Hi, care homes and families keep asking us for a home service robot with a screen. It comes to you, shows messages and video calls on a touchscreen, knows people by camera and by the RFID tag they hold up to it, and carries small things. No arms. I want it to look like a little figure with a head and a stance, not a bin on wheels. The head should turn at least 80 degrees each way and look up 20. Plan on 50 a year.

Standing, it stays under 750 mm high, 450 wide and 560 deep, and weighs 22 kg at most. Our demonstrators work alone and without tools, and they take it along in a case that is 800 x 450 x 450 mm inside. It carries 1 kg, and a quarter litre spilled on it mustn't reach the electronics. It should do 0.4 m/s, cross 10 mm door sills, not tip on an 8 degree slope in any direction, and never drive down a stair. I need two hours on a charge at 60 W average, from a 24 V supply. People must be able to use the screen from a sofa or standing, and a standing person must be able to see and hit a stop button. The screen is settled: 6.4 inch, 146 x 110 x 8 mm, with 130 x 98 visible. So is the computer, a 170 mm square PC board.

Aim for 6,000 dollars to build one, and 25,000 for all the tooling together. We're a small machining and model-making shop: no steel moulds, nothing over 100 mm across on the lathe, and one fitter builds each robot.

---

**What the brief comes down to**

The robot must be long enough on the floor to stand, yet pack into 450 mm. I take 19.9 kg as the design mass, which is what the pieces add up to, and work all loads with it, about 195 N. The load cases are standing and driving, a sill, a slope with 1 kg aboard, and folding for the case.

**1. A stance that opens and closes**

- *Round column on a 440 mm base.* It fits the case and is steadier than my choice. But two wheels and two casters make four floor contacts, which need a sprung axle on sills, and it is the bin that the brief rules out.
- *Body and legs as an A-frame on three points.* The body leans back 20° with a caster under its foot. Two legs sweep back 23° to driven wheels. Three points always touch the floor. I choose this.

The wheels stand 424 × sin 23° = 166 mm behind the shoulder and the caster pivot 148 mm ahead, so the base is 314 mm long to the pivot, and 18 less with the caster trailing. Track is 360 mm.

Standing, it is 504 mm deep, so a fixed frame misses the case. Legs that come off need tools and a plug each. So the legs fold 43° forward into flats in the body's flanks. Folded, the robot is about 700 x 407 x 380 mm. It cannot stand that way, so it folds and unfolds lying on its back.

**2. The shoulder: one tube, one screw**

Both legs sit on one 25 x 2 mm tube of 42CrMo4 in bronze bushes. Raising the robot from its back takes an estimated 37 to 45 N·m, or up to 106 N at a wheel, too much to hold with one hand while fitting a locking pin with the other. A 1,000 N screw actuator works a 60 mm lever. Its line passes 55 to 56 mm from the axis at the two ends of travel, which gives at least 55 N·m against 50 rated. It uses 44 mm of its 50 mm stroke and takes 4.4 s. The screw locks itself, so it needs no brake.

In the stance, the lever's heel rests on a steel bar. The wheels carry 75 N at 166 mm, or 12 N·m, which puts up to about 280 N on the heel at 44 mm while nobody leans on the robot. The actuator is spared.

The actuator's own 12 mm bar is weakest at a 10 mm clip groove: 30,700 N·mm / 98 mm³ = 313 MPa at 1,000 N. Hence quenched and tempered alloy steel.

**3. Wheels, caster and edges**

- Each 110 mm wheel has a 25 W, 50:1 gear motor. At 80 rpm it runs π × 0.11 × 80/60 = 0.46 m/s.
- Climbing 8° with 1 kg aboard takes 29 N, or 0.79 N·m a wheel before rolling drag, against 0.9 rated. At 23 kg it is 0.86, so with drag the motors' heat on a long ramp has to be worked out.
- The wheel's axle runs in two 6000 bearings in its own block, so the gearhead carries no weight.
- A 12° ramp on the caster's fork lifts it onto a sill, all but the last 3 mm.
- Seven floor sensors watch for edges. The front one sees the floor 63 + 71 + 18 = 152 mm ahead of the caster's contact. Stopping takes an estimated 90 mm.

**4. A frame inside, thin covers outside**

The covers must come off for batteries and boards, so they carry no drive loads. A 5 mm aluminium base, four 20 mm square uprights and two 5 mm side plates do. Holes and windows in them save weight.

Two sealed 12 V, 7 Ah lead batteries stand on the base. Lithium would save kilograms, but lead serves the price and puts 4.6 kg low down. They hold 168 Wh at their slow 20-hour rate. Two hours at 60 W take 120, or 71%, which is about all that they give at 2.5 A.

**5. Head, screen and tray**

The screen's middle is 491 mm up and slopes 43°, for sitting and standing users. One stop button is on the collar's back, 499 mm up. A person in front would have to reach round to it, so a second one, in series, stands on top of the collar's front, beside the head and more than 30 mm clear of it as it turns.

A servo under the head would block the cables, so the head turns on a hollow spindle with a 16 mm bore. A 1:1 gear pair drives it from a servo at its side, whose 180° give 90° each way. A second servo at one ear tilts the head 10° down and 25° up. Even 50 mm off balance, a 0.4 kg head asks 0.2 N·m of its 0.6.

The tray lies round the neck. The neck housing stands 16 mm above its floor as a standpipe: 370 cm² × 16 mm is 0.59 l when level. Facing 8° downhill, the water covers about 310 cm², 10 mm deep on average, which is 0.31 l; a standpipe of 11 mm would hold only about 0.18. I count on 0.3. Watertight membranes behind the speaker grilles and the microphone holes, and foam strips in the collar's seam, keep out what lands beside the tray.

The RFID reader sits behind a lens in the front. The lens's aluminium ring is slit, since a closed ring would short the reader's field.

**6. Making it at 50 a year**

- **Large shells:** 3 mm ABS, vacuum formed and routed. A steel mould for one barrel half would eat the tooling budget. Forming asks for draft and round edges. The inside lies on the tool and is exact, so posts, frames and sensor mounts are bonded there. Both legs use the same shells.
- **Visor:** smoked PC, formed over a ball.
- **Small covers, posts and mounts:** PA12, printed from powder without tools.
- **Frame plates, board trays and brackets:** laser cut, some bent. Uprights are sawn.
- **Housings, flanges, spindle and axles:** turned; the largest is 88 mm across.
- **Neck gears:** acetal, hobbed.
- **Bought:** actuator, gear motors, servos, wheels, caster, batteries, computer, screen, sensors, converter and amplifier.

**7. Cables**

Leg cables enter a 26 x 12 mm window in the cross tube, run out through its ends and reach a plug in each leg. Head cables pass through the spindle. No joint turns endlessly with a cable in it, so there are no slip rings.

**8. Assembly by one fitter**

1. Join base, uprights and battery stop; add caster and battery hoop.
2. Fit the right side plate, the tube with its lever, then the left side plate, flanges and actuator.
3. Build the neck on its deck and screw the deck on.
4. Fit the computer on the front tray, then the front posts.
5. Fit tray, yoke, head carrier, chin halves, helmet and ears.
6. Build each leg on its steel spine, bolt it on and close it.
7. Slide on the collar halves, and plug in the cable between their stop buttons. Bond the barrel front to its posts, with the frame as the jig.
8. Fit the rear boards and slide in the wired battery pack. Close the rear.

For service, four screws free the barrel's rear, four its front and eight the collar. Legs and head stay on.

**9. Check against the brief**

Four changes that I call for below are still missing from the model that follows: the wheels' brakes, larger batteries, sleeves on the actuator's bar and a firmer hold for the legs. No robot leaves us before they are in.

| Target | Verdict |
|---|---|
| 750 x 450 x 560 mm | Met: 671 x 407 x 504 |
| 22 kg | To be weighed on the first one: on paper it is about 19.9, or 20.4 with the 9 Ah batteries, which leaves 1.6 for the brakes |
| Case | Met: about 700 x 407 x 380 |
| One person, no tools | To be tested with the new batteries and brakes in: at 22 kg, the 45 N·m for raising it grow to about 50, all that the shoulder is rated for; if it proves more, a stronger actuator must go in |
| 1 kg | To be tested with 10 N at the tray's rim: its 3 mm ABS is thinner where it is drawn, and no sum covers that |
| 0.25 l spill | To be tested by pouring, over the head and on a slope too: facing 8° downhill, the tray still holds 310 cm² × 10 mm = 0.31 l. The membranes may dull the sound, so speakers and microphones have to be tried with them in |
| 0.4 m/s | Met: 0.46 |
| 10 mm sill | To be tested; for the grip, see below |
| 8° slope | To be tested; the sums give 11° empty, about 10° with 1 kg at the tray's side |
| Stairs | Missed when it is stopped on a slope: the wheels have no holding brake, and shorted motors let it creep, which could end on a stair. Each gear motor must get a spring brake that closes without power and holds more than the 0.86 N·m a wheel that 23 kg asks on 8°; its room in the leg, its current and the stopping distance downhill have to be worked out. Facing downhill, about 28 of the wheels' 75 N shift to the caster, and the 47 left must hold 27, a grip of 0.6: if the tyres slide on a smooth ramp, at any angle, the caster must be braked too. Then test it at a stair |
| Two hours at 60 W, 24 V | Missed once the batteries age: 71% leaves nothing for it. Two 9 Ah batteries of the same case size must go in: 120 of 216 Wh is 56%, for about half a kilogram more. That takes the robot past 20 kg, so how one person lifts it into the case has to be worked out first, or the weight saved elsewhere |
| Head 80° each way, 20° up | Met: 90° and 25° |
| Screen from sofa or standing | To be tested with users |
| Comes to people, calls, camera, tag | To be tested: the parts are in, the software isn't shown. The tag's lens is only 216 mm up; if people can't reach it, the reader must move up |
| Stop button | To be tested with users: the rear one is 499 mm up, and the top of the front one 445 + 89 + 18 = 552, in plain view beside the head. Nobody has to reach round, but a standing person still has to stoop for either. If that is too low, the front one must go on a post, within the 750 mm |
| Lathe limit, no steel moulds | Met: 88 of 100 mm across, and the shells are vacuum formed |
| 6,000 and 25,000 dollars | Not costed, which has to come before any tool is ordered; formed shells, lead batteries and shared leg parts serve it |

What stays open:

- The caster carries about 120 of the 195 N. From rest, a square 10 mm sill asks an estimated 50 N of push. The motors give 91 N at peak, but the tyres need a grip above 0.6, and up to 0.8 when they climb the sill themselves. On a slippery floor the robot needs a run-up. Grippier tyres must cure that, or the buyer be asked whether a run-up will do.
- The folding legs can pinch, so the fold runs only while both of the user's hands are on the controls. Other people's fingers stay at risk: the force at which the driver backs off has to be measured, and the gaps guarded if it hurts.
- A knock that loads the screw to its full 2,500 N would bring the actuator's bar to about 780 MPa and may bend it. It may also mark the threads that hold a leg to its tube. Sleeves instead of the bar's inner clips, and a firmer hold for the legs, have to be worked out before release.

design.py (build123d, millimetres) builds the pieces and their assembly, and ends with product, the parts list, where each made piece names the folder of its shop programs. Its other words: bodies: what moves as one, the first standing still; joins: how the copies of a body hold; joints: a tree, each at 0 in the pose drawn; holds_by: the pair that keeps a setting, or hand, or load; lifted: off the floor for this move; stops: copies that meet at the end of a range; loops: pins that close a linkage; couples: gears, screws, belts and cables; rolls: how it runs on the floor; cables: drawn only; order: each copy with the way it comes from, and how far; show: about six seconds of the product at work; along: threaded on before the wire is fixed; carries: the load of its use; yearly: how many are made in a year; spec: the ratings, loads, sizes and flows of such a product; drives: what moves each axis; tools: tool points with their payload. Part 1 of 4:

FILE: design.py
"""A home service robot on a caster and two folding legs. It faces -y; its left is +x."""
import math
from functools import cache

from build123d import *


# ---------------------------------------------------------------- stance
BODY_LEAN, LEG_SWEEP = 20, 23
FOLD = BODY_LEAN + LEG_SWEEP  # the legs swing forward until they lie in the flanks
LEG_LENGTH = 424  # shoulder axis to wheel axle
WHEEL_D = 110
SHOULDER_Z = WHEEL_D / 2 + LEG_LENGTH * math.cos(math.radians(LEG_SWEEP))
HEAD_Y, HEAD_Z = 46, 134  # middle of the head, from the shoulder axis
WALL = 3  # formed shells; their inside lies on the tool and is exact, so all that is bonded sits there
BOND, FIT = 0.1, 0.25  # glue line; play a side in a printed seat
SEAM = 0.2  # half the gap between two shells

# ---------------------------------------------------------------- barrel (body frame: z up the barrel from the shoulder axis)
BARREL_R, BARREL_BALL_Z, BARREL_REAR_FLAT = 146, -298, 14  # the back is so much flatter than the front
BARREL_GAP = 1.2  # under the collar's floor, so that either half slides out with the collar on
PANEL_W, PANEL_TOP, PANEL_BOTTOM, PANEL_GROOVE, PANEL_EDGE_R, PANEL_SEAMS = 150, -94, -372, 4, 2, (-169, -233)
FLANK_X, FLANK_SLOT_Y, FLANK_SEAM_Y, FLANK_TOP = 127, -30, -11, -130  # a flat that takes the folded leg
FLANK_RAMP_Z, FLANK_RAMP = -273, 30  # its foot, and its slope out to the skin
DOME_Z, DOME_D, DOME_H, DOME_RING_D, DOME_SUNK = -128, 17, 8, 26, 1.5
DOME_WALL, DOME_FLANGE, DETECTOR = 0.6, (20, 0.8), (10, 10)  # a thin cap that passes body heat, over a passive detector
BAR_L, BAR_H, BAR_LENS = 84, 14, (54, 8)
LENS_Z, LENS_D, LENS_RING_D, LENS_BOSS_D, LENS_BEADS = -297, 46, 68, 86, 16
WINDOW_TURN, WINDOW = 23, (28, 11)
SONAR_D, SONAR_PITCH, SONAR_L, SONAR_SUNK = 16, 23, 12, 2.5
PORT_D, PORT_MOUTH = 21, 19.4  # a sonar's flared port fills this hole in the shell, which locates its mount
FRONT_SONAR_DIP, CORNER_SONAR_TURN, CORNER_SONAR_Z, CORNER_DISH = 21.5, 45, -255, 0.6
REAR_SONAR_Z = -268
HATCH_Z, HATCH_H, HATCH_Y = -187, 94, 136
HATCH_WINDOW = (140, 80)
SKIRT_R, SKIRT_CLEAR = 63, 46  # the skirt clears the caster's sweep; all but its rim is under the barrel
CASTER_HOLE_R, CASTER_HOLE_Y = 71, -2

# ---------------------------------------------------------------- collar (level frame, from the shoulder axis)
COLLAR_SEAM_Y, COLLAR_TOP, COLLAR_FLOOR = 26, 94, -27
COLLAR_DRAFT, COLLAR_REAR_FALL = 1.3, 2.3  # both halves leave their tools
COLLAR_CROWN_R, FACE_CROWN_R, BROW_R, CREASE_R, FLOOR_R = 1700, 720, 42, 10, 6
# rows up the side wall: z, half width, length from the seam, fullness
COLLAR_FRONT_ROWS = [(-30, 165, 189, 2.4), (5, 174, 198, 2.9), (40, 177, 200, 3.2), (75, 174, 200, 3.2), (110, 166, 198, 3.1)]
COLLAR_REAR_ROWS = [(-30, 165, 152, 2.1), (5, 174, 184, 2.1), (40, 177, 195, 2.1), (75, 174, 191, 2.1), (110, 166, 180, 2.1)]
RECESS_Y, RECESS_A, RECESS_B = 78, 124, 106  # no dip in its rim under the chin, which would lock the shell on its tool
TRAY_FLOOR, TRAY_TOP, TRAY_DRAFT, TRAY_HOLE_D = 48, 83, 8, 46
TRAY_BLANK, RIM_GAP, RIM_SEAL = 90, 2, 3  # its rim is trimmed to follow the roof, with a foam seal between
STOP_Y, STOP_Z, STOP_PLATE, STOP_WINDOW = 225, 54, (104, 42), (70, 31)  # high on the collar's back
FRONT_STOP_X, FRONT_STOP_Y = 118, -12  # on top of the collar's front, beside the head
REST_X, REST_T, REST_W, REST_H = 45, 8, 26, 24  # the robot lies on these two horns to fold its legs
ARCH_R, ARCH_X, ARCH_CUT_X = 61, 138, 110
SCREEN_SLOPE, SCREEN_Y, SCREEN_Z = 43, -94, 46  # middle of the glass
SCREEN_W, SCREEN_H, SCREEN_DEPTH, SCREEN_BEVEL = 130, 98, 11, 3
LCD = (146, 110, 8)
GRILLE_X, GRILLE_D, GRILLE_GROOVE, GRILLE_PITCH = 121, 68, 2.5, 6  # holes coarse enough to print
KEYS, KEYS_Y, KEY_PITCH = (65, 9), -82, 20  # half sizes of the key strip

# ---------------------------------------------------------------- leg (leg frame: z up the leg from the shoulder axis)
LEG_SEAM_X, LEG_OUTER_X, LEG_INNER_X, FOOT_INNER_X = 161, 188, 149, 130
LEG_TOP_R, LEG_FLARE, FOOT_HALF, FOOT_CORNER_Z, FOOT_TIP_Z, FOOT_TIP_R = 55, 7, 75, -414, -484, 42
LEG_DRAFT, LEG_EDGE_R, LEG_CROWN_R = 4, 6, 380
FOOT_BULGE, FOOT_BULGE_Z, FOOT_TAPER = 13, -214, 8
CUP_D, CUP_FLOOR_D, CUP_X = 74, 55, 178
CUP_SEAT = CUP_X + 0.4  # the disc stands on a boss, clear of the formed skin
LEG_SONAR_Z, LEG_SONAR_X = -253, 196
COVER, COVER_Z, COVER_RIBS, COVER_STRIP = (158, 67), -354, (-336, -372, -406), (96, 16)
COVER_EDGE_R, COVER_BOW_R, COVER_BOW_TURN, RIB_W = 2.5, 28, 45, 2.4
COVER_LAP = 9  # its glued rim, round the shell's opening
NOTCH_D, NOTCH_Z = 40, -483  # scallop in the foot's tip
BUMPER_X, BUMPER_W, BUMPER_TOP, BUMPER_T = 162, 42, -298, 2.5
REFLECTOR, REFLECTOR_Z = (74, 24), -348

# ---------------------------------------------------------------- head (from its middle)
HEAD_R, HEAD_WALL, CHIN_R, CHIN_Z, HEAD_SPLIT = 82, 2.5, 76, -48, 6
VISOR_RISE, VISOR_HALF, VISOR_END = 22, 42, 21
LEDGE_T, LEDGE_LAP, LEDGE_BROW, LEDGE_EAR = 1.8, 3.5, 32, 33  # the visor's ledge; its edges lie so many degrees from the visor's middle and from the ears' axis
CHIN_BORE, CHIN_EAR_D = 114, 68  # the chin's walls end square, round the neck and under the ear rings
EAR_R, EAR_X, EAR_TOP, DISC_D, DISC_T = 41, 71, 77.5, 54, 4.5
HOOD_RISE, HOOD_Y, HOOD_Z, HOOD_MIC, CAMERA_RISE = 47, -38, 81, -25, 28  # the camera's port
HOOD_NOTCH_Y, HOOD_NOTCH_R = 46, 19  # in the visor
CROWN_MIC = (28, 10)  # degrees out and back from the top

# ---------------------------------------------------------------- frame
PLATE, SHEET = 5, 2
BASE_Z = -360
UPRIGHT, UPRIGHT_X, UPRIGHT_Y, UPRIGHT_TOP = 20, 90, 55, -50
SIDE_X, FRAME_Y = UPRIGHT_X + UPRIGHT / 2, UPRIGHT_Y + UPRIGHT / 2
SIDE_BOTTOM, SIDE_SCREW_Z = -205, (-110, -175)
DECK_Z, DECK_X, DECK_Y, DECK_TAIL, DECK_SCREW_Y = 37, 131, (-52, 100), 143, (-38, 26, 90)
TRAY_SCREW_Z, REAR_POST_Z, STRAP_Z = (-100, -230), (-70, -286), -320
FRONT_POST_X, FRONT_POST_Z = 110, (-120, -288)
RAIL_X, RAIL_T, RAIL_END, COLLAR_SCREW_X, COLLAR_SCREW_Y = 113, 10, 108, 122, (-44, -26, 40, 74)
BATTERY, TERMINAL, TAB = (151, 65, 94), (54, 20), (4.8, 0.8, 6)  # standard case of sealed 12 V lead batteries of 7 and 9 Ah, 100 over its tabs
BATTERY_PLAY, LIP_Y, BASE_FRONT = 2.5, 96, -84  # cases come up to 2 longer and 1 higher
LINER_W, LINER_L, LINER_T, LINER_LEAD = 30, 44, 10, (14, 6)
BOOT, BOOT_GRIP = (8, 8, 9), 0.05
PACK_FUSE_SIZE, PACK_PLUG_SIZE, LEAD_Z = (10, 30, 12), (16, 24, 9), 4.5  # the leads lie so far over the batteries
HOOP_Y, HOOP_W, STRAP_W, PAD_T, SQUEEZE = 12, 64, 24, 9, 1 / 3  # foam is squeezed by a third
CASTER_Y, CASTER_H, CASTER_WHEEL_D, CASTER_TRAIL, CASTER_HOLES, BRACKET_T = -148, 88, 75, 18, (54, 34), 3
SILL_LOW, SILL_SLOPE, SILL_L, SILL_SHOE = 3, 12, 53, (28, 38, 5)  # a ramp lifts the caster onto a sill, all but the last 3 mm
STANDOFF_H, STANDOFF_D, STANDOFF_FACE_D, PCB = 8, 4.2, 7, 1.6

# ---------------------------------------------------------------- shoulder
TUBE_D, TUBE_BORE, TUBE_END, TUBE_SLOT, JOURNAL_D = 25, 21, 146, (26, 12), 24.94
HOUSING_PCD, BUSH_D, BUSH_END = 50, 30, 128
FLANGE_D, FLANGE_PCD, FLANGE_X, HUB_D, HUB_PIN_X = 80, 60, 143, 40, 136
LEVER_L, LEVER_X, LEVER_T = 60, 62, 10
HEEL_TURN, HEEL_L, HEEL_W = 215, 44, 20  # the lever's second arm stands on a bar, and carries the stance
ANCHOR_Y, ANCHOR_Z, ANCHOR_D = -10, -190, 12

# ---------------------------------------------------------------- wheel drive
SPINE_X, SPINE_T, SPINE_HALF, SPINE_DEEP = LEG_INNER_X + WALL, 3, 43, 22
SPINE_END, SPINE_NOTCH = -362, (36, -228)  # it forks round the motor
FOOT_PLATE_X, FOOT_PLATE_T, FOOT_BOLT_Y, FOOT_BOLT_Z = 166.5, 3, 28, (-292, -350)
# The wheel runs outboard, for a wide track; these sizes count inboard from the foot plate.
WHEEL_X, WHEEL_W, WHEEL_WEB, HUB_X, WHEEL_WASHER = -21, 15, 3, -22, (5.3, 15, 1.2)
WHEEL_GAP = 2.5  # at least, on each side of the tyre
BEARING_X, GEARHEAD_X, GEARHEAD_HOLES, AXLE_D, AXLE_HEX = -14.5, 5, 32, 10, 8
POD_Y, POD_Z, POD_AHEAD, POD_BEHIND, POD_OUT = 56, -420, 50, 45, 35  # floor sensors: their noses, and their aim from the plumb line
CUP_SCREW_Y, FOOT_SCREW_Y, FOOT_SCREW_Z, SHELL_SCREW_Z = 21.5, 46, -335, (-62, -118)

# ---------------------------------------------------------------- neck (from the middle of the head)
NECK_DECK = DECK_Z - HEAD_Z  # underside of the deck
NECK_LOW, NECK_HIGH, NECK_FLANGE_D, NECK_PCD = -101, -67, 90, 74  # its top is the tray's standpipe
SPINDLE_D, SPINDLE_BORE, SPINDLE_TOP, SPINDLE_END, YOKE_PCD = 25, 16, -52, -119, 30
GEAR_MODULE, GEAR_TEETH, GEAR_W, GEAR_Z, GEAR_BACKLASH = 1, 48, 7, -111, 0.15
PAN_CENTRES = GEAR_MODULE * GEAR_TEETH
YOKE_X, YOKE_T, YOKE_W, CHEEK_X, CHEEK_R, EAR_PCD = 43, 3, 36, 57.5, 27, 2 * CUP_SCREW_Y
SERVO, SERVO_SHAFT, SERVO_HOLES, SERVO_HORN, HORN_PCD = (40, 20, 37), 10, (48, 10), 14.5, 16  # standard size servo

CLEAR = {2.2: 2.5, 2.5: 2.9, 2.9: 3.3, 3: 3.4, 4: 4.5, 5: 5.5, 6: 6.6}  # clearance holes
PITCH = {2.5: 0.45, 3: 0.5, 4: 0.7, 5: 0.8, 6: 1, 8: 1.25}
PILOT = {2.2: 1.7, 2.9: 2.3}  # for thread-forming screws
TIGHT = 0.01  # of a ball bearing on its shaft and in its housing
MAGNET_D, MAGNET_T, MAGNET_SUNK, KEEPER_D, KEEPER_T = 12, 3, 1, 16, 1.5
ON_END = (Align.CENTER, Align.CENTER, Align.MIN)
HANGING = (Align.CENTER, Align.CENTER, Align.MAX)


# ================================================================ helpers
def sin(degrees):
    return math.sin(math.radians(degrees))


def cos(degrees):
    return math.cos(math.radians(degrees))


def tan(degrees):
    return math.tan(math.radians(degrees))


def ease(t):
    """A smooth step from 0 to 1."""
    t = min(max(t, 0), 1)
    return t * t * (3 - 2 * t)


def ramp(t, soft):
    """0 before t = 0 and t after it, with a round knee."""
    return (t + math.hypot(t, soft)) / 2


def facing(point, way):
    """A place whose z points along way."""
    return Plane(point, z_dir=way).location


def ring_of(pcd, count, z=0.0, start=45):
    return [Pos(pcd / 2 * cos(start + 360 * k / count), pcd / 2 * sin(start + 360 * k / count), z) for k in range(count)]


def corners(w, h, z=0.0):
    return [Pos(sx * w / 2, sy * h / 2, z) for sx in (1, -1) for sy in (1, -1)]


def prism(sketch, start, end, plane=Plane.XY):
    """The sketch, laid on plane and drawn out from start to end along its normal."""
    return Solid.extrude(plane.offset(start) * sketch.face(), plane.z_dir * (end - start))


def slot_sketch(length, width, at=(0, 0), rotation=0):
    with BuildSketch() as slot:
        with Locations(at):
            SlotOverall(length, width, rotation=rotation)
    return slot.sketch


def rod(d, start, end):
    return Solid.make_cylinder(d / 2, end - start, Plane.XY.offset(start))


def ball(r):
    return Solid.make_sphere(r, Plane.YZ)


def turned(profile):
    """A body of revolution about z. Corners are (r, z); (r, z, radius) is reached by an arc."""
    with BuildPart() as body:
        with BuildSketch(Plane.XZ):
            with BuildLine():
                for a, b in zip(profile, profile[1:] + profile[:1]):
                    if len(b) > 2:
                        RadiusArc(a[:2], b[:2], b[2])
                    else:
                        Line(a[:2], b)
            make_face()
        revolve(axis=Axis.Z)
    return body.part


def bore(places, d, depth):
    """Plain holes, down from each place, in the part that is being built."""
    with Locations(*places):
        Cylinder(d / 2, depth, align=HANGING, mode=Mode.SUBTRACT)


def tap(places, d, depth):
    """Blind tapped holes, with the tap drill's run-out and point."""
    core, low = (d - PITCH[d]) / 2, depth + 3 * PITCH[d]
    with Locations(*places):
        add(turned([(0, 0), (0, -low - core / tan(59)), (core, -low), (core, -depth), (d / 2, -depth), (d / 2, 0)]), mode=Mode.SUBTRACT)


def countersink(places, d, depth):
    """Holes for ISO 10642 screws."""
    head, hole = 1.12 * d, CLEAR[d] / 2
    with Locations(*places):
        add(turned([(0, 2), (0, -depth), (hole, -depth), (hole, hole - head), (head, 0), (head, 2)]), mode=Mode.SUBTRACT)


def surface(point, us, vs, inset):
    """The smooth face through point(u, v), moved in by inset along its normal."""
    def under(u, v):
        across, along = point(u + 0.01, v) - point(u - 0.01, v), point(u, v + 0.01) - point(u, v - 0.01)
        return point(u, v) - across.cross(along).normalized() * inset
    return Shell.make_loft([Wire(Edge.make_spline([under(u, v) for u in us], parameters=list(us))) for v in vs]).face()


# ================================================================ frames
LEVEL = Pos(0, 0, SHOULDER_Z)
BODY = LEVEL * Rot(-BODY_LEAN, 0, 0)
LEG = LEVEL * Rot(LEG_SWEEP, 0, 0)
LEGS = [LEG, LEG * Rot(0, 0, 180)]  # left and right are the same pieces
HEAD = LEVEL * Pos(0, HEAD_Y, HEAD_Z)
UPRIGHT_IN_BODY = Rot(BODY_LEAN, 0, 0)  # the level frame, seen from the body
SIDEWAYS = Plane.YZ.location  # z along x, x along y, y along z
SIDES = [SIDEWAYS, Rot(0, 0, 180) * SIDEWAYS]
FLIP = Rot(0, 180, 0)
SCREEN = Pos(0, SCREEN_Y, SCREEN_Z) * Rot(SCREEN_SLOPE, 0, 0)
HOOD = Pos(0, HOOD_Y, HOOD_Z) * Rot(90 - HOOD_RISE, 0, 0)
CAMERA = Pos(0, HOOD_Y, HOOD_Z) * Rot(90 - CAMERA_RISE, 0, 0)
ROOFS = {way: Pos(0, COLLAR_SEAM_Y, COLLAR_TOP) * Rot(slope, 0, 0) for way, slope in ((-1, COLLAR_DRAFT), (1, -COLLAR_REAR_FALL))}
VISOR = Rot(90 - VISOR_RISE, 0, 0)  # z through the middle of the visor
AXLE = Pos(FOOT_PLATE_X, 0, -LEG_LENGTH) * SIDES[1]  # z points inboard
CASTER = Pos(0, CASTER_Y, CASTER_H)  # top of its plate


def on_barrel(turn, z):
    """A place on the barrel's skin, so many degrees left of the front: z points out, y up."""
    return Rot(0, 0, turn) * Pos(0, -BARREL_R, z) * Rot(90, 0, 0)


# ================================================================ outer bodies; inset is how far under the skin
@cache
def barrel_body(way, inset=0.0, past=0.0):
    """Front (way -1) or rear (way 1) half of the barrel, to past beyond the seam."""
    flat = BARREL_REAR_FLAT if way > 0 else 0
    r, top = math.hypot(BARREL_R, flat) - inset, 60 + inset
    whole = turned([(0, top), (r, top), (r, BARREL_BALL_Z), (0, BARREL_BALL_Z - r, r)])
    return (Pos(0, -flat, 0) * Rot(0, 0, -90 * way) * whole).solid().split(Plane((0, -way * past, 0), z_dir=(0, way, 0)))


@cache
def whole_barrel(inset=0.0):
    return barrel_body(-1, inset).fuse(barrel_body(1, inset + 0.02 * bool(inset)))


def collar_wall_point(rows, way, z, turn):
    """A point of the collar's side wall; turn runs from 0 at the left seam to 180 at the right one."""
    def column(k):
        return sum(r[k] * math.prod((z - q[0]) / (r[0] - q[0]) for q in rows if q is not r) for r in rows)
    half, length, full = column(1), column(2), column(3)
    reach = (abs(cos(turn)) ** full + abs(sin(turn)) ** full) ** (-1 / full)
    ahead = length * reach * sin(turn)
    return Vector((half - ahead * tan(COLLAR_DRAFT)) * reach * cos(turn), COLLAR_SEAM_Y + way * ahead, z)


def crowned(radius, inset, at):
    """What lies under a face that is arched across x; its ridge is the y axis of at."""
    with BuildPart() as slab:
        with BuildSketch(Plane.XZ):
            with BuildLine():
                r, half = radius - inset, 200
                edge = math.sqrt(r * r - half * half) - radius
                ThreePointArc((-half, edge), (0, -inset), (half, edge))
                Polyline((half, edge), (half, -400), (-half, -400), (-half, edge))
            make_face()
        extrude(amount=400, both=True)
    return at * slab.part.solid()


@cache
def collar_body(way, inset=0.0, past=0.0):
    """Front (way -1) or rear (way 1) half of the collar, to past beyond the seam."""
    rows, back = COLLAR_FRONT_ROWS if way < 0 else COLLAR_REAR_ROWS, 15
    wall = surface(lambda turn, z: collar_wall_point(rows, way, z, turn if way > 0 else 180 - turn), range(-12, 193, 6), range(-40, 111, 10), inset)
    roof = crowned(COLLAR_CROWN_R, inset, ROOFS[way])
    if way < 0:
        roof = (roof & crowned(FACE_CROWN_R, inset, SCREEN * Pos(0, 0, SCREEN_DEPTH))).solid()
        roof = roof.fillet(BROW_R - inset, roof.edges().sort_by_distance((0, SCREEN_Y + 50, COLLAR_TOP + 10))[:1])
    with BuildPart() as block:
        with Locations((0, COLLAR_SEAM_Y + way * (125 - back), 36)):
            Box(390, 250, 136)
        add(roof, mode=Mode.INTERSECT)
        split(bisect_by=Plane(Pos(0, COLLAR_SEAM_Y, COLLAR_FLOOR) * Rot(way * COLLAR_DRAFT, 0, 0)).offset(inset))
    half = min(block.part.solid().split(wall, Keep.ALL), key=lambda s: s.bounding_box().size.X)
    flank = half.faces().filter_by(GeomType.BSPLINE).sort_by(SortBy.AREA)[-1]
    crease = [e for e in flank.edges() if abs(e.center().Y - COLLAR_SEAM_Y + way * back) > 1 and e.center().Z > COLLAR_FLOOR + 10]
    half = half.fillet(CREASE_R - inset, crease)
    floor = half.faces().filter_by(GeomType.PLANE).sort_by(Axis.Z)[0]
    half = half.fillet(FLOOR_R - inset, floor.edges().filter_by(GeomType.LINE, reverse=True))
    return half.split(Plane((0, COLLAR_SEAM_Y - way * past, 0), z_dir=(0, way, 0)))


@cache
def tray_body(inset=0.0, past=0.0):
    """The recess behind the head."""
    with BuildPart() as bowl:
        for z in (TRAY_FLOOR + inset, TRAY_BLANK + past):
            less = inset / cos(TRAY_DRAFT) + (TRAY_TOP - z) * tan(TRAY_DRAFT) - WALL - 1
            with BuildSketch(Plane.XY.offset(z)):
                with Locations((0, RECESS_Y)):
                    Ellipse(RECESS_A - less, RECESS_B - less)
        loft(ruled=True)
        fillet(bowl.faces().sort_by(Axis.Z)[0].edges(), 12 - inset)
    return bowl.part


@cache
def leg_sketch(inset=0.0):
    """A leg from the side, at its seam."""
    with BuildSketch() as outline:
        with BuildLine():
            y, z = LEG_TOP_R * cos(LEG_FLARE), LEG_TOP_R * sin(LEG_FLARE)
            ThreePointArc((-y, z), (0, LEG_TOP_R), (y, z))
            for s in (1, -1):
                TangentArc((s * y, z), (s * FOOT_HALF, FOOT_CORNER_Z), tangent=(s * sin(LEG_FLARE), -cos(LEG_FLARE)))
                Line((s * FOOT_HALF, FOOT_CORNER_Z), (0, FOOT_TIP_Z))
        make_face()
        fillet(outline.vertices().sort_by(Axis.Y)[0], FOOT_TIP_R)
        fillet([v for v in outline.vertices() if abs(v.Y - FOOT_CORNER_Z) < 0.1], 14)
        if inset:
            offset(amount=-inset)
    return outline.sketch


def leg_outer_x(y, z):
    """The crowned outside of a leg, with the arched bulge of the foot."""
    arch = FOOT_BULGE_Z - y * y / 62
    bulge = FOOT_BULGE * ease(0.5 + (arch - z) / math.hypot(1, y / 31) / 40)
    return LEG_OUTER_X - y * y / (2 * LEG_CROWN_R) + bulge - FOOT_TAPER * (ramp(-z - 320, 30) / 150) ** 2


def leg_inner_x(y, z):
    foot = ease((-z - 232) / 60)
    rib = 0.6 * ease((-z - 140) / 50) * ease((36 - abs(y)) / 36)  # lies in the flank's slot when folded
    return LEG_INNER_X - (LEG_INNER_X - FOOT_INNER_X) * (foot + rib - foot * rib)


@cache
def leg_face(way, inset):
    height = leg_outer_x if way > 0 else leg_inner_x
    return surface(lambda y, z: Vector(height(way * y, z), way * y, z), range(-90, 91, 6), range(-500, 71, 10), inset)


def under_leg_face(solid, inset, way=1):
    """What the leg's outer (way 1) or inner face leaves of a solid that runs through it."""
    return min(solid.split(leg_face(way, inset), Keep.ALL), key=lambda s: way * s.center().X)


@cache
def leg_body(way, inset=0.0, past=0.0):
    """Outer (way 1) or inner (way -1) half of a leg, to past beyond the seam."""
    ends = [Plane.YZ.offset(LEG_SEAM_X + way * d) * leg_sketch(inset + d * tan(LEG_DRAFT)).face().outer_wire() for d in (-12, 46)]
    half = under_leg_face(Solid.make_loft(ends, ruled=True), inset, way)
    half = half.fillet(LEG_EDGE_R - inset, max(half.faces(), key=lambda f: f.area * (f.geom_type != GeomType.PLANE)).edges())
    if way > 0:
        floor, slope = CUP_FLOOR_D / 2 + inset * tan(22.5), (CUP_D - CUP_FLOOR_D) / 2 / (LEG_OUTER_X - CUP_X)
        half = half.cut(Solid.make_cone(floor, floor + 16 * slope, 16, Plane.YZ.offset(CUP_X - inset))).solid()
    return half.split(Plane((LEG_SEAM_X - way * past, 0, 0), z_dir=(way, 0, 0)))


@cache
def arch_sketch(grow=0.0):
    """The collar's opening round the top of a leg, wide enough for the whole fold."""
    with BuildSketch() as arch:
        with BuildLine():
            r, ahead, behind = ARCH_R + grow, -BODY_LEAN - LEG_FLARE, LEG_SWEEP + LEG_FLARE
            a, b = Vector(-r * cos(ahead), -r * sin(ahead)), Vector(r * cos(behind), r * sin(behind))
            ThreePointArc(a, (0, r), b)
            Polyline(b, b + Vector(sin(behind), -cos(behind)) * 80, a + Vector(sin(ahead), -cos(ahead)) * 80, a)
        make_face()
    return arch.sketch


@cache
def flank_sketch(grow=0.0):
    """The flat in the barrel's flank: it runs out of the back and the bottom, and widens for the foot."""
    front = math.sqrt(BARREL_R ** 2 - FLANK_X ** 2)
    rear = math.hypot(front, BARREL_REAR_FLAT)
    back, middle = rear - BARREL_REAR_FLAT, BARREL_BALL_Z
    ramp_edge = [(y, FLANK_RAMP_Z + (math.sqrt(BARREL_R ** 2 - y * y) - FLANK_X) / tan(FLANK_RAMP)) for y in (-front, (FLANK_SLOT_Y - front) / 2, FLANK_SLOT_Y)]
    with BuildSketch() as flank:
        with BuildLine():
            Line((-front, middle), ramp_edge[0])
            ThreePointArc(*ramp_edge)
            Polyline(ramp_edge[-1], (FLANK_SLOT_Y, FLANK_TOP), (back, FLANK_TOP), (back, middle))
            RadiusArc((back, middle), (0, middle - front), rear)
            RadiusArc((0, middle - front), (-front, middle), front)
        make_face()
        for corner, radius in ((ramp_edge[0], 12), ((FLANK_SLOT_Y, FLANK_TOP), 24), ((back, FLANK_TOP), 9)):
            fillet(flank.vertices().sort_by_distance(corner)[0], radius)
        if grow:
            offset(amount=grow)
    return flank.sketch


def panel_sketch(grow=0.0):
    return slot_sketch(PANEL_TOP - PANEL_BOTTOM + 2 * grow, PANEL_W + 2 * grow, (0, (PANEL_TOP + PANEL_BOTTOM) / 2), 90)


def hood_sketch(grow=0.0):
    with BuildSketch() as face:
        with BuildLine():
            top, low, drop = 13 + grow, 17 + grow, -19
            ThreePointArc((-top, 3), (0, 3 + top), (top, 3))
            Line((top, 3), (low, drop))
            ThreePointArc((low, drop), (0, drop - low), (-low, drop))
            Line((-low, drop), (-top, 3))
        make_face()
    return face.sketch


def visor_sketch(grow=0.0, reach=EAR_X - SEAM):
    """The visor seen square on, with the notch for the camera's hood; it runs from ear ring to ear ring."""
    with BuildSketch() as visor:
        with BuildLine():
            x, end, half = EAR_X - 1 + grow, VISOR_END + grow, VISOR_HALF + grow
            radius = (x * x + (half - end) ** 2) / (2 * (half - end))
            tip = half - radius + math.sqrt(radius ** 2 - reach ** 2)
            ThreePointArc((-reach, tip), (0, half), (reach, tip))
            Line((reach, tip), (reach, -tip))
            ThreePointArc((reach, -tip), (0, -half), (-reach, -tip))
            Line((-reach, -tip), (-reach, tip))
        make_face()
        with Locations((0, HOOD_NOTCH_Y)):
            Circle(HOOD_NOTCH_R - grow, mode=Mode.SUBTRACT)
    return visor.sketch


# ================================================================ barrel
SONAR_PAIR = [Pos(s * SONAR_PITCH / 2, 0, 0) for s in (1, -1)]
CORNER_SONARS = [on_barrel(s * CORNER_SONAR_TURN, CORNER_SONAR_Z) * Rot(0, 0, 90) for s in (1, -1)]
REAR_SONAR = Pos(0, math.hypot(BARREL_R, BARREL_REAR_FLAT) - BARREL_REAR_FLAT - BARREL_R, 0) * on_barrel(180, REAR_SONAR_Z) * Rot(-BODY_LEAN, 0, 0) * Pos(0, 0, -4)  # looks level
FRONT_SONAR = Pos(0, 0, BARREL_BALL_Z) * Rot(FRONT_SONAR_DIP, 0, 0) * on_barrel(0, 0)
WINDOWS = [on_barrel(s * WINDOW_TURN, LENS_Z) for s in (1, -1)]
BARS = [on_barrel(0, z) for z in PANEL_SEAMS]
LIGHT_BOARD, LIGHT_HOLES = Pos(0, -4, -11 - PCB), [Pos(x, -5, 0) for x in (27, -27)]
DOME, LENS = on_barrel(0, DOME_Z), on_barrel(0, LENS_Z)
DOME_SEAT = BOND - DOME_SUNK - DOME_FLANGE[1]
FRONT_POSTS = [Pos(s * FRONT_POST_X, -FRAME_Y - SHEET, z) * Rot(0, 90 - 90 * s, 0) * Rot(90, 0, 0) for z in FRONT_POST_Z for s in (1, -1)]
REAR_POSTS = [Pos(s * UPRIGHT_X, FRAME_Y, z) * Rot(0, 90 - 90 * s, 0) * Rot(-90, 0, 0) for z in REAR_POST_Z for s in (1, -1)]
REAR_POST_BORE, REAR_POST_HOLE, REAR_PEG, REAR_PEG_HOLE, FRONT_PEG, FRONT_PEG_HOLE = 9, 12, 12, 6, 8, 3.3  # pegs stand so far from the screws
HATCH = Pos(0, HATCH_Y, HATCH_Z) * Rot(0, 0, 180) * Rot(90, 0, 0)  # z points to the rear
MAIN_SWITCH, FUSE, JACK, NETWORK = Pos(-52, 27), Pos(-52, 2), Pos(-52, -24), Pos(52, -22)
FAN_HOLES, SHOULDER_HOLE_D = 50, FLANGE_D + 6


def barrel_top(way):
    """The plane in which a half of the barrel ends, just under the collar's floor."""
    return UPRIGHT_IN_BODY * Pos(0, COLLAR_SEAM_Y, COLLAR_FLOOR - BARREL_GAP) * Rot(way * COLLAR_DRAFT, 0, 0)


def barrel_half(way):
    with BuildPart() as shell:
        add(barrel_body(way, 0, -SEAM))
        add(barrel_body(way, WALL, 2), mode=Mode.SUBTRACT)
        split(bisect_by=Plane(barrel_top(way)), keep=Keep.BOTTOM)
        for start, end in ((100, 160), (-160, -100)):
            add(prism(flank_sketch(), start, end, Plane.YZ), mode=Mode.SUBTRACT)
        Cylinder(SHOULDER_HOLE_D / 2, 320, rotation=(0, 90, 0), mode=Mode.SUBTRACT)
        bore([Pos(0, CASTER_HOLE_Y, -390)], 2 * CASTER_HOLE_R, 70)
    return shell.part


def dish_sketch(grow=0.0):
    """The shallow oval round a corner's two sonar ports."""
    return slot_sketch(SONAR_PITCH + PORT_D + 2 * grow, PORT_D + 2 * grow)


def make_barrel_front():
    with BuildPart() as shell:
        add(barrel_half(-1))
        add(prism(panel_sketch(PANEL_GROOVE), 80, 160, Plane.XZ), mode=Mode.SUBTRACT)
        add([at * prism(dish_sketch(), -7, 1) for at in CORNER_SONARS], mode=Mode.SUBTRACT)
    return shell.part


def hatch_window_sketch():
    with BuildSketch() as window:
        with Locations((0, HATCH_Z)):
            RectangleRounded(*HATCH_WINDOW, 8)
    return window.sketch


def make_barrel_rear():
    with BuildPart() as shell:
        add(barrel_half(1))
        add(prism(hatch_window_sketch(), -150, -80, Plane.XZ), mode=Mode.SUBTRACT)
        bore([at * Pos(0, 0, 60) for at in REAR_POSTS], REAR_POST_HOLE, 50)
        bore([REAR_SONAR * p * Pos(0, 0, 10) for p in SONAR_PAIR], PORT_D, 18)
    return shell.part


@cache
def make_flank_left():
    """Lines the barrel's flank where the leg folds in, and laps the seam."""
    back = FLANK_X - 6
    with BuildPart() as ramp_up:
        add(prism(flank_sketch(-SEAM), FLANK_X - 1, BARREL_R, Plane.YZ))
        split(bisect_by=Plane((FLANK_X, 0, FLANK_RAMP_Z), z_dir=(-cos(FLANK_RAMP), 0, sin(FLANK_RAMP))))
        split(bisect_by=Plane.XZ.offset(SEAM - FLANK_SLOT_Y + 0.1))
    with BuildPart() as liner:
        add(prism(flank_sketch(2.6), back, 160, Plane.YZ))
        add(whole_barrel(WALL + BOND), mode=Mode.INTERSECT)
        add(prism(flank_sketch(-SEAM), FLANK_X, 161, Plane.YZ), mode=Mode.SUBTRACT)
        add([prism(flank_sketch(-SEAM), back, FLANK_X, Plane.YZ), ramp_up.part])
        add(prism(flank_sketch(-3), back, FLANK_X - 2.5, Plane.YZ), mode=Mode.SUBTRACT)
        with Locations((FLANK_X, FLANK_SEAM_Y, BARREL_BALL_Z)):  # the seam down the flat is a groove
            Box(1.2, 0.8, 400, mode=Mode.SUBTRACT)
    return liner.part


def make_flank_right():
    with BuildPart() as liner:
        add(make_flank_left())
        mirror(about=Plane.YZ, mode=Mode.REPLACE)
    return liner.part


def make_front_post():
    """Pegged and screwed to the front tray before the shell is bonded on, so the frame is its jig."""
    with BuildPart() as post:
        Box(12, 2 * FRONT_PEG + 6, 50, align=ON_END)
        fillet(post.edges().filter_by(Axis.Z), 3)
        add(FRONT_POSTS[0].inverse() * barrel_body(-1, WALL + BOND), mode=Mode.INTERSECT)
        add(Pos(0, FRONT_PEG) * turned([(0, -3), (1, -3), (1.5, -2.5), (1.5, 1), (0, 1)]))
        bore([FLIP], 5, 6)  # heat-set insert M4
        bore([FLIP], 4.4, 12)
    return post.part


def make_rear_post():
    """Its spigot fills a hole in the shell; its split peg snaps through the upright, and carries the cover until the screw is in."""
    r, tip, barb = REAR_PEG_HOLE / 2, -UPRIGHT - 5, 0.4
    with BuildPart() as peg:
        add(turned([(0, tip), (r - 1, tip), (r + barb, -UPRIGHT - 1.4), (r + barb, -UPRIGHT - 0.7), (r - SEAM, -UPRIGHT - 0.1), (r - SEAM, 1), (0, 1)]))
        add(prism(slot_sketch(2 * (r + barb), 2 * (r - SEAM)), tip, 1), mode=Mode.INTERSECT)  # the barb stands out only the way that the halves spring
    with BuildPart() as post:
        add(rod(16, 0, 50) & REAR_POSTS[0].inverse() * barrel_body(1, WALL + BOND))
        add(rod(REAR_POST_HOLE - 2 * SEAM, 1, 50) & REAR_POSTS[0].inverse() * barrel_body(1))
        add(prism(slot_sketch(REAR_PEG + 9, 9, (0, REAR_PEG / 2), 90), 0, 4))
        with Locations((0, REAR_PEG)):
            add(peg.part)
        with Locations((0, REAR_PEG, tip)):
            Box(1.6, 10, 14, align=ON_END, mode=Mode.SUBTRACT)
        bore([Pos(0, 0, 54)], REAR_POST_BORE, 50)
        bore([Pos(0, 0, 4)], CLEAR[4], 4)
    return post.part


def sonar_sleeves(at):
    """Two sleeves behind a skin, on whose end the ranger's board rests."""
    return at * prism(slot_sketch(SONAR_PITCH + SONAR_D + 4, SONAR_D + 4), -SONAR_SUNK - SONAR_L, 2)


def sonar_ports(at, mouth):
    """Two seats that flare toward the skin, which lies at mouth."""
    r, wide = SONAR_D / 2 + FIT, PORT_MOUTH / 2
    with Locations(*[at * p for p in SONAR_PAIR]):
        add(turned([(0, -20), (r, -20), (r, -SONAR_SUNK), (wide, mouth), (wide, 12), (0, 12)]), mode=Mode.SUBTRACT)


def mount_behind(at, way, mouth, plugs, sunk):
    def skin(inset):
        return at.inverse() * barrel_body(way, inset)
    with BuildPart() as mount:
        add(prism(slot_sketch(SONAR_PITCH + PORT_D + 3, PORT_D + 3), -SONAR_SUNK - SONAR_L, 10) & skin(WALL + BOND))
        add([plug & skin(sunk) for plug in plugs])
        sonar_ports(Location(), mouth)
    return mount.part


def make_sonar_mount():
    return mount_behind(CORNER_SONARS[0], -1, 0, [prism(dish_sketch(-SEAM), -10, 10)], CORNER_DISH)


def make_rear_sonar_mount():
    return mount_behind(REAR_SONAR, 1, 4, [p * rod(PORT_D - 2 * SEAM, -10, 10) for p in SONAR_PAIR], 0)


def hatch_body(inset):
    with BuildPart() as body:
        with BuildSketch(Plane.XY.offset(HATCH_Z)) as plan:
            Polygon((-107, 60), (107, 60), (107, 99), (77, HATCH_Y), (-77, HATCH_Y), (-107, 99), align=None)
            fillet(plan.vertices().filter_by(lambda v: v.Y > 60), 12)
            if inset:
                offset(amount=-inset, kind=Kind.INTERSECTION)
        extrude(amount=HATCH_H / 2 - inset, both=True)
        fillet([e for e in body.edges() if abs(e.center().Z - HATCH_Z) > 1 and e.center().Y > 70], 5 - inset)
    return body.part


def make_rear_panel():
    """Carries the main switch, fuse, sockets and fan."""
    with BuildPart() as panel:
        add(hatch_body(0))
        add([hatch_body(2.5), barrel_body(1, -BOND)], mode=Mode.SUBTRACT)
        for place, d in ((FUSE, 12.5), (JACK, 8.5)):
            bore([HATCH * place], d, 3)
        for place, w, h in ((MAIN_SWITCH, 19.2, 12.9), (NETWORK, 16.2, 19.2)):
            with Locations(HATCH * place):
                Box(w, h, 6, mode=Mode.SUBTRACT)
        bore([HATCH * p for p in corners(FAN_HOLES, FAN_HOLES)], CLEAR[4], 3)
        for y in range(-24, 25, 6):  # vent
            add(HATCH * prism(slot_sketch(2 * math.sqrt(28 ** 2 - y * y), 3.5, (0, y)), -3, 1), mode=Mode.SUBTRACT)
    return panel.part


# Three floor sensors lie outside the caster's sweep, and look ahead and down, 50 degrees from the plumb line
FLOOR_SENSOR_D, FLOOR_SENSOR_L, SKIRT_AIM, SKIRT_SPREAD = 8, 14, 50, 40
FLOOR_SENSORS = [Rot(0, 0, turn) * Pos(0, -SKIRT_R, -28) * Rot(180 - SKIRT_AIM, 0, 0) for turn in (-SKIRT_SPREAD, 0, SKIRT_SPREAD)]


def make_caster_skirt():
    low, knee, neck = SKIRT_CLEAR - CASTER_H, -35, (44, -12)
    with BuildPart() as skirt:
        add(turned([(0, 0), (neck[0] - 2.5, 0), (neck[0] - 2.5, neck[1] - 1), (SKIRT_R - 2.5, knee - 1), (SKIRT_R - 2.5, low), (SKIRT_R - 1.5, low), (SKIRT_R, low + 1.5),
                    (SKIRT_R, knee), neck, (neck[0], 2.5), (0, 2.5)]))
        add([at * rod(FLOOR_SENSOR_D + 3.6, 2 - FLOOR_SENSOR_L, 0) for at in FLOOR_SENSORS])
        bore([at * Pos(0, 0, 10) for at in FLOOR_SENSORS], FLOOR_SENSOR_D + 3 * BOND, FLOOR_SENSOR_L + 10 + BOND)
        bore(corners(*CASTER_HOLES, 2.5), CLEAR[5], 3)
    return skirt.part


# ================================================================ front panel
@cache
def panel_blank():
    """The silver panel, with a flange that lies behind the barrel's wall."""
    def plug(grow, inset):
        return prism(panel_sketch(grow), 80, 160, Plane.XZ) & barrel_body(-1, inset)
    with BuildPart() as panel:
        add(plug(0, 0))
        fillet([e for e in panel.edges().filter_by(GeomType.CIRCLE, reverse=True) if e.center().Y < -120], PANEL_EDGE_R)
        add(plug(PANEL_GROOVE + 6, WALL + BOND))
        add([barrel_body(-1, WALL + 2), plug(-2.5, 2.2)], mode=Mode.SUBTRACT)
        for at in BARS:
            add(at * prism(slot_sketch(BAR_LENS[0] - 4, BAR_LENS[1] - 2), -8, 2), mode=Mode.SUBTRACT)
    return panel.part


def panel_section(top, bottom, bar=None):
    with BuildPart() as section:
        add(panel_blank())
        with Locations((0, -100, (top + bottom) / 2)):
            Box(200, 120, top - bottom - 4 * SEAM, mode=Mode.INTERSECT)
        if bar:  # posts for the light board
            posts = [bar * LIGHT_BOARD * p * Pos(0, 0, PCB) for p in LIGHT_HOLES]
            with Locations(*posts):
                Cylinder(2.8, 7.3, align=ON_END)
            bore([p * FLIP for p in posts], PILOT[2.2], 6)
    return section.part


def make_panel_top():
    with BuildPart() as section:
        add(panel_section(PANEL_TOP + 20, PANEL_SEAMS[0]))
        floor = DOME_SEAT - DETECTOR[1] - BOND
        add([DOME * rod(DOME_RING_D + 4, -5, -1.2), DOME * rod(DETECTOR[0] + 4.5, floor - 1.5, -4)])
        bore([DOME * Pos(0, 0, 1)], DOME_RING_D + 2 * FIT, DOME_SUNK + 1)
        bore([DOME], DOME_FLANGE[0] + 2 * FIT, -DOME_SEAT)  # the ring traps the cap's flange here
        bore([DOME], DETECTOR[0] + 2 * FIT, -floor)
        bore([DOME], DETECTOR[0] - 2, 2 - floor)
    return section.part


def make_panel_middle():
    with BuildPart() as section:
        add(panel_section(*PANEL_SEAMS, BARS[0]))
    return section.part


def make_panel_bottom():
    with BuildPart() as section:
        add(panel_section(PANEL_SEAMS[1], PANEL_BOTTOM - 20, BARS[1]))
        rim = LENS_RING_D / 2 + 2
        add(LENS * turned([(0, -7.5), (LENS_BOSS_D / 2, -7.5), (LENS_BOSS_D / 2, -6.5), (rim + 2, 2.5), (rim, 4), (0, 4)]))
        bore([LENS * Pos(0, 0, 4)], LENS_RING_D + 2 * FIT, 4)
        bore([LENS * Pos(0, 0, -2.5)], LENS_RING_D + 2 * FIT, 6)  # takes the RFID reader
        for at in WINDOWS:
            with Locations(at * Pos(0, 0, -1.5)):
                Box(WINDOW[0] + 4, WINDOW[1] + 6, 8, align=HANGING)
            add(at * prism(slot_sketch(WINDOW[0] + 2 * FIT, WINDOW[1] + 2 * FIT), -2.5, 2), mode=Mode.SUBTRACT)
            add(at * prism(slot_sketch(WINDOW[0] - 4, WINDOW[1] - 3), -5, 0), mode=Mode.SUBTRACT)
            with Locations(at * Pos(0, 0, -4)):
                Box(WINDOW[0] + 2 * FIT, WINDOW[1] + 2 + 2 * FIT, 8, align=HANGING, mode=Mode.SUBTRACT)
        add(sonar_sleeves(FRONT_SONAR) & barrel_body(-1, 1))
        sonar_ports(FRONT_SONAR, 0)
    return section.part


def bar_layer(sketch, proud):
    """A layer that follows the panel's curve, in the frame of a light bar."""
    def skin(inset):
        return BARS[0].inverse() * barrel_body(-1, inset)
    return (prism(sketch, -12, 10) & skin(-proud)).solid().cut(skin(-BOND)).solid()


def make_bar_bezel():
    with BuildPart() as bezel:
        add(bar_layer(slot_sketch(BAR_L, BAR_H), 4.5))
        fillet(bezel.faces().sort_by(Axis.Z)[-1].edges(), 2)
        add(prism(slot_sketch(BAR_LENS[0] + 2 * FIT, BAR_LENS[1] + 2 * FIT), -12, 10), mode=Mode.SUBTRACT)
    return bezel.part


def make_bar_lens():
    with BuildPart() as lens:
        add(bar_layer(slot_sketch(*BAR_LENS), 5))
    return lens.part


def dome_profile(d, edge, height):
    """A flat-backed disc whose face is a ball."""
    r, rise = d / 2, height - edge
    return [(0, 0), (r, 0), (r, edge), (0, height, -(r * r + rise * rise) / (2 * rise))]


def bezel_profile(bore_d, d, height):
    r, edge = d / 2, min(height - 1, 3)
    return [(bore_d / 2 + BOND, 0), (r, 0), (r, height - edge), (r - edge, height, -edge), (bore_d / 2 + BOND, height)]


DOME_RING_PROFILE = bezel_profile(DOME_D, DOME_RING_D, 4)
LENS_PROFILE, LENS_RING_PROFILE = dome_profile(LENS_D, 4, 8), bezel_profile(LENS_D, LENS_RING_D, 5)
DISC_PROFILE, NAIL_STEP = dome_profile(DISC_D, 2.5, DISC_T), (2, 0.8)
BEADS, LENS_SLIT, LENS_SLIT_W = ring_of(54, LENS_BEADS, 5, 180 / LENS_BEADS), Pos(0, -LENS_RING_D / 3), 1


def make_dome_ring():
    with BuildPart() as ring:
        add(turned(DOME_RING_PROFILE))
    return ring.part


def make_blue_lens():
    with BuildPart() as lens:
        add(turned(LENS_PROFILE))
    return lens.part


def make_lens_ring():
    with BuildPart() as ring:
        add(turned(LENS_RING_PROFILE))
        bore(BEADS, 3, 5)
        with Locations(LENS_SLIT):  # slit, since a closed ring would short the RFID reader's field
            Box(LENS_SLIT_W, LENS_RING_D / 2, 12, mode=Mode.SUBTRACT)
    return ring.part


def make_orange_disc():
    with BuildPart() as disc:
        add(turned(DISC_PROFILE))
        bore([FLIP], MAGNET_D + 2 * BOND, MAGNET_SUNK)
        add(make_ring(DISC_D - 2 * NAIL_STEP[0], DISC_D + 2, 0, NAIL_STEP[1]), mode=Mode.SUBTRACT)  # takes a finger nail
    return disc.part


def keeper_seat(floor):
    """A disc's magnet stands in this straight bore and clings, turned any way, to a steel keeper behind the shoulder."""
    bore([Pos(0, 0, floor)], MAGNET_D + 2 * FIT, 8)
    bore([Pos(0, 0, floor + KEEPER_TOP)], KEEPER_D + 3 * BOND, 8)


KEEPER_TOP, KEEPER_BOSS_D = BOND + MAGNET_SUNK - MAGNET_T, 20


def make_disc_keeper():
    with BuildPart() as keeper:
        Cylinder(KEEPER_D / 2, KEEPER_T, align=ON_END)
    return keeper.part


def make_ranger_window():
    with BuildPart() as window:
        with BuildSketch():
            SlotOverall(*WINDOW)
        extrude(amount=2)
    return window.part


# ================================================================ collar
GRILLE_TURN = math.degrees(math.asin(GRILLE_X / FACE_CROWN_R))
GRILLES = [SCREEN * Pos(s * GRILLE_X, 2, SCREEN_DEPTH - FACE_CROWN_R * (1 - cos(GRILLE_TURN))) * Rot(0, 0, 90 - 90 * s) for s in (1, -1)]
SPEAKER = Rot(0, GRILLE_TURN, 0) * Pos(0, 0, -5)
LCD_SCREWS = corners(LCD[0] + 11, 84, -LCD[2])
KEYS_SUNK, KEY_PEG_D, KEY_PEG_Y, KEY_CONTACT = 5, 5, 2, 6
KEY_PEGS = [Pos(KEY_PITCH * k, KEY_PEG_Y) for k in range(-2, 3)]
KEY_STRIP = Pos(0, KEYS_Y, SCREEN_DEPTH - KEYS_SUNK)
KEY_BOARD_Y, KEY_BOARD_Z = -73, 1

KEY_PADS = [Pos(0, KEYS_Y - KEY_BOARD_Y) * p for p in KEY_PEGS]  # one under each key's peg
KEY_PEG_END = KEY_BOARD_Z + KEY_CONTACT * (1 - SQUEEZE) - KEY_STRIP.position.Z
KEY_BOARD, KEY_HOLES = Pos(0, KEY_BOARD_Y, KEY_BOARD_Z) * FLIP, [Pos(x, 4, 0) for x in (52, -52)]
COLLAR_HOLE_TOP, GASKET_T = COLLAR_FLOOR + 13, 1.5
GASKET_SEAT = GASKET_T * (1 - SQUEEZE)
NECK_SCREWS, TRAY_SCREWS = ring_of(NECK_PCD, 3, start=30), ring_of(NECK_PCD, 3, start=90)
NECK_GASKET_T, NECK_GASKET_SEAT = 1.2, 1
STOP_FACE = Pos(0, STOP_Y, STOP_Z) * Rot(0, 0, 180) * Rot(90, 0, 0)  # z points to the rear
STOP, START = Pos(-12, 0), Pos(23, 0)
FRONT_STOP = (ROOFS[-1] * Pos(0, FRONT_STOP_Y - COLLAR_SEAM_Y, -COLLAR_CROWN_R) * Rot(0, math.degrees(math.asin(FRONT_STOP_X / COLLAR_CROWN_R)), 0)
              * Pos(0, 0, COLLAR_CROWN_R))  # square to the roof


def screen_window_sketch():
    with BuildSketch() as window:
        RectangleRounded(SCREEN_W + 2 * SCREEN_BEVEL + 2, SCREEN_H + 2 * SCREEN_BEVEL, 2.2)  # corners as a router leaves them
    return window.sketch


def recess_sketch():
    with BuildSketch() as recess:
        with Locations((0, RECESS_Y)):
            Ellipse(RECESS_A, RECESS_B)
    return recess.sketch


def barrel_hole_sketch(way):
    """Where the leaning barrel passes the collar's floor."""
    flat, z = BARREL_REAR_FLAT if way > 0 else 0, COLLAR_FLOOR + 5
    r = math.hypot(BARREL_R, flat) + 2.5
    with BuildSketch() as hole:
        with Locations((0, z * tan(BODY_LEAN) - flat / cos(BODY_LEAN))):
            Ellipse(r, r / cos(BODY_LEAN))
    return hole.sketch


def collar_half(way):
    with BuildPart() as shell:
        add(collar_body(way, 0, -SEAM))
        add(collar_body(way, WALL, 2), mode=Mode.SUBTRACT)
        add(prism(recess_sketch(), TRAY_TOP - 3, 110), mode=Mode.SUBTRACT)
        add(prism(barrel_hole_sketch(way), -40, COLLAR_HOLE_TOP), mode=Mode.SUBTRACT)
        for start, end in ((ARCH_CUT_X, 200), (-200, -ARCH_CUT_X)):
            add(prism(arch_sketch(), start, end, Plane.YZ), mode=Mode.SUBTRACT)
    return shell.part


def make_collar_front():
    with BuildPart() as shell:
        add(collar_half(-1))
        add(SCREEN * prism(screen_window_sketch(), -2, 20), mode=Mode.SUBTRACT)
        bore([at * Pos(0, 0, 10) for at in GRILLES], GRILLE_D + 2 * GRILLE_GROOVE, 22)
        bore([FRONT_STOP * Pos(0, 0, 2)], 16.5, 8)
        bore([SCREEN * KEY_STRIP * p * Pos(0, 0, 6) for p in KEY_PEGS], KEY_PEG_D, 7)
    return shell.part


def stop_sketch(size):
    with BuildSketch() as outline:
        RectangleRounded(*size, size[1] / 2 - 7)
    return outline.sketch


def make_collar_rear():
    with BuildPart() as shell:
        add(collar_half(1))
        add(STOP_FACE * prism(stop_sketch(STOP_WINDOW), -20, 0), mode=Mode.SUBTRACT)
    return shell.part


def make_stop_plate():
    """A flat seat for the stop and start buttons, where a standing person sees and strikes them; two horns keep them off the floor."""
    with BuildPart() as horn:
        with BuildSketch(Plane.YZ):
            RectangleRounded(REST_W, 2 * REST_H, 8)
        extrude(amount=REST_T / 2, both=True)
        fillet(horn.faces().filter_by(Axis.X).edges(), 2)
    with BuildPart() as plate:
        add(prism(stop_sketch(STOP_PLATE), -20, 0))
        fillet(plate.faces().sort_by(Axis.Z)[-1].edges(), 2)
        add([Pos(s * REST_X, 0) * horn.part for s in (1, -1)])
        add(STOP_FACE.inverse() * collar_body(1, -3 * BOND), mode=Mode.SUBTRACT)  # room for the formed wall to vary
        add(prism(stop_sketch([side - 3 * BOND for side in STOP_WINDOW]), -8, -1))  # locates it in the collar's window
        add(prism(stop_sketch([side - 3 for side in STOP_WINDOW]), -20, -2.5), mode=Mode.SUBTRACT)
        bore([STOP], 16.5, 3)
        bore([START], 12.5, 3)
    return plate.part


def under_roof(inset):
    return crowned(COLLAR_CROWN_R, inset, ROOFS[-1]) & crowned(COLLAR_CROWN_R, inset, ROOFS[1])


def make_tray():
    with BuildPart() as tray:
        add(tray_body())
        add(tray_body(WALL, 2), mode=Mode.SUBTRACT)
        add(under_roof(WALL + RIM_GAP), mode=Mode.INTERSECT)
        neck = Pos(0, HEAD_Y, TRAY_FLOOR + WALL)
        bore([neck], TRAY_HOLE_D, WALL)
        bore([neck * p for p in TRAY_SCREWS], CLEAR[4], WALL)
    return tray.part


def make_neck_gasket():
    """Seals the tray's floor to the neck housing, whose boss stands in it as a standpipe: the tray holds 0.3 l of a spill."""
    with BuildPart() as gasket:
        add(make_ring(TRAY_HOLE_D, NECK_FLANGE_D - 2, 0, NECK_GASKET_T))
        bore([p * Pos(0, 0, NECK_GASKET_T) for p in TRAY_SCREWS], CLEAR[4], NECK_GASKET_T)
    return gasket.part


@cache
def arch_liner(way):
    """Half the wall of the left shoulder's arch. Its rail slides under the deck, and is screwed to it from below."""
    back, face = ARCH_X - 2, ARCH_X + 2.5
    start, end = sorted((COLLAR_SEAM_Y + way, RAIL_END if way > 0 else DECK_Y[0] + 1))
    with BuildSketch() as web:  # from the rail up to the roof
        with Locations((start, DECK_Z - RAIL_T)):
            Rectangle(end - start, 80, align=Align.MIN)
    with BuildSketch() as opening:
        add(arch_sketch(0.1))
        if way < 0:  # passes over the leg as the collar slides on
            Rectangle(COLLAR_SEAM_Y + 2, LEG_TOP_R + 1.5, align=Align.MIN)
    with BuildPart() as apron:
        add(prism(arch_sketch(-SEAM), back, face, Plane.YZ))
        add(collar_body(way, 0, -SEAM), mode=Mode.INTERSECT)
    with BuildPart() as arch:
        add([prism(arch_sketch(4), back, 200, Plane.YZ), prism(web.sketch, back + 1, face - 0.5, Plane.YZ)])
        add(prism(opening.sketch, face, 201, Plane.YZ), mode=Mode.SUBTRACT)
        add(collar_body(way, WALL + BOND, -SEAM), mode=Mode.INTERSECT)
        add(apron.part)
        with Locations((RAIL_X, start, DECK_Z)):
            Box(ARCH_X - RAIL_X, end - start, RAIL_T, align=(Align.MIN, Align.MIN, Align.MAX))
        if way < 0:  # slides over the hub
            add(prism(slot_sketch(HUB_D + 104, HUB_D + 4, (50, 0)), 130, 145, Plane.YZ), mode=Mode.SUBTRACT)
        bore([Pos(COLLAR_SCREW_X, y, DECK_Z) for y in COLLAR_SCREW_Y if start < y < end], 5, RAIL_T)
    return arch.part


def make_arch_front_left():
    with BuildPart() as arch:
        add(arch_liner(-1))
    return arch.part


def make_arch_front_right():
    with BuildPart() as arch:
        add(arch_liner(-1))
        mirror(about=Plane.YZ, mode=Mode.REPLACE)
    return arch.part


def make_arch_rear_left():
    with BuildPart() as arch:
        add(arch_liner(1))
    return arch.part


def make_arch_rear_right():
    with BuildPart() as arch:
        add(arch_liner(1))
        mirror(about=Plane.YZ, mode=Mode.REPLACE)
    return arch.part


def make_screen_bezel():
    """The bevelled frame of the screen; the display and the key board are screwed to its back."""
    key_posts = [KEY_BOARD * p * FLIP for p in KEY_HOLES]
    with BuildPart() as bezel:
        with Locations((0, -0.5, -2)):
            Box(LCD[0] + 5, LCD[1] + 4, 16, align=ON_END)
        with Locations(*LCD_SCREWS):
            Cylinder(4, 24, align=ON_END)
        with Locations(*key_posts):
            Cylinder(3.2, 12, align=ON_END)
            with Locations((0, 7, 1)):
                Box(4, 14, 11, align=ON_END)
        add(SCREEN.inverse() * collar_body(-1, WALL + BOND), mode=Mode.INTERSECT)
        with Locations((0, 0, GASKET_SEAT)):
            Box(LCD[0] + 0.8, LCD[1] + 0.8, LCD[2] + GASKET_SEAT, align=HANGING, mode=Mode.SUBTRACT)
        for z, more in ((GASKET_SEAT, 0), (SCREEN_DEPTH - WALL, 2 * SCREEN_BEVEL)):
            with BuildSketch(Plane.XY.offset(z)):
                Rectangle(SCREEN_W + more * 1.3, SCREEN_H + more)
        loft(mode=Mode.SUBTRACT)
        bore([p * FLIP for p in LCD_SCREWS], PILOT[2.9], 9)
        bore([p * FLIP for p in key_posts], PILOT[2.2], 8)
    return bezel.part


def make_screen_gasket():
    with BuildPart() as gasket:
        with BuildSketch():
            RectangleRounded(LCD[0] - 1, LCD[1] - 1, 2)
            RectangleRounded(SCREEN_W + 3, SCREEN_H + 3, 1, mode=Mode.SUBTRACT)
        extrude(amount=GASKET_T)
    return gasket.part


def make_screen_bracket():
    with BuildPart() as bracket:
        with BuildSketch():
            RectangleRounded(LCD[0] + 20, 94, 4)
            RectangleRounded(LCD[0] - 30, 66, 6, mode=Mode.SUBTRACT)
            with Locations((LCD[0] / 2 + 22, 0), (-LCD[0] / 2 - 22, 0)):
                Circle(24, mode=Mode.SUBTRACT)
        extrude(amount=SHEET)
        bore([p * Pos(0, 0, LCD[2] + SHEET) for p in LCD_SCREWS], CLEAR[2.9], SHEET)
    return bracket.part
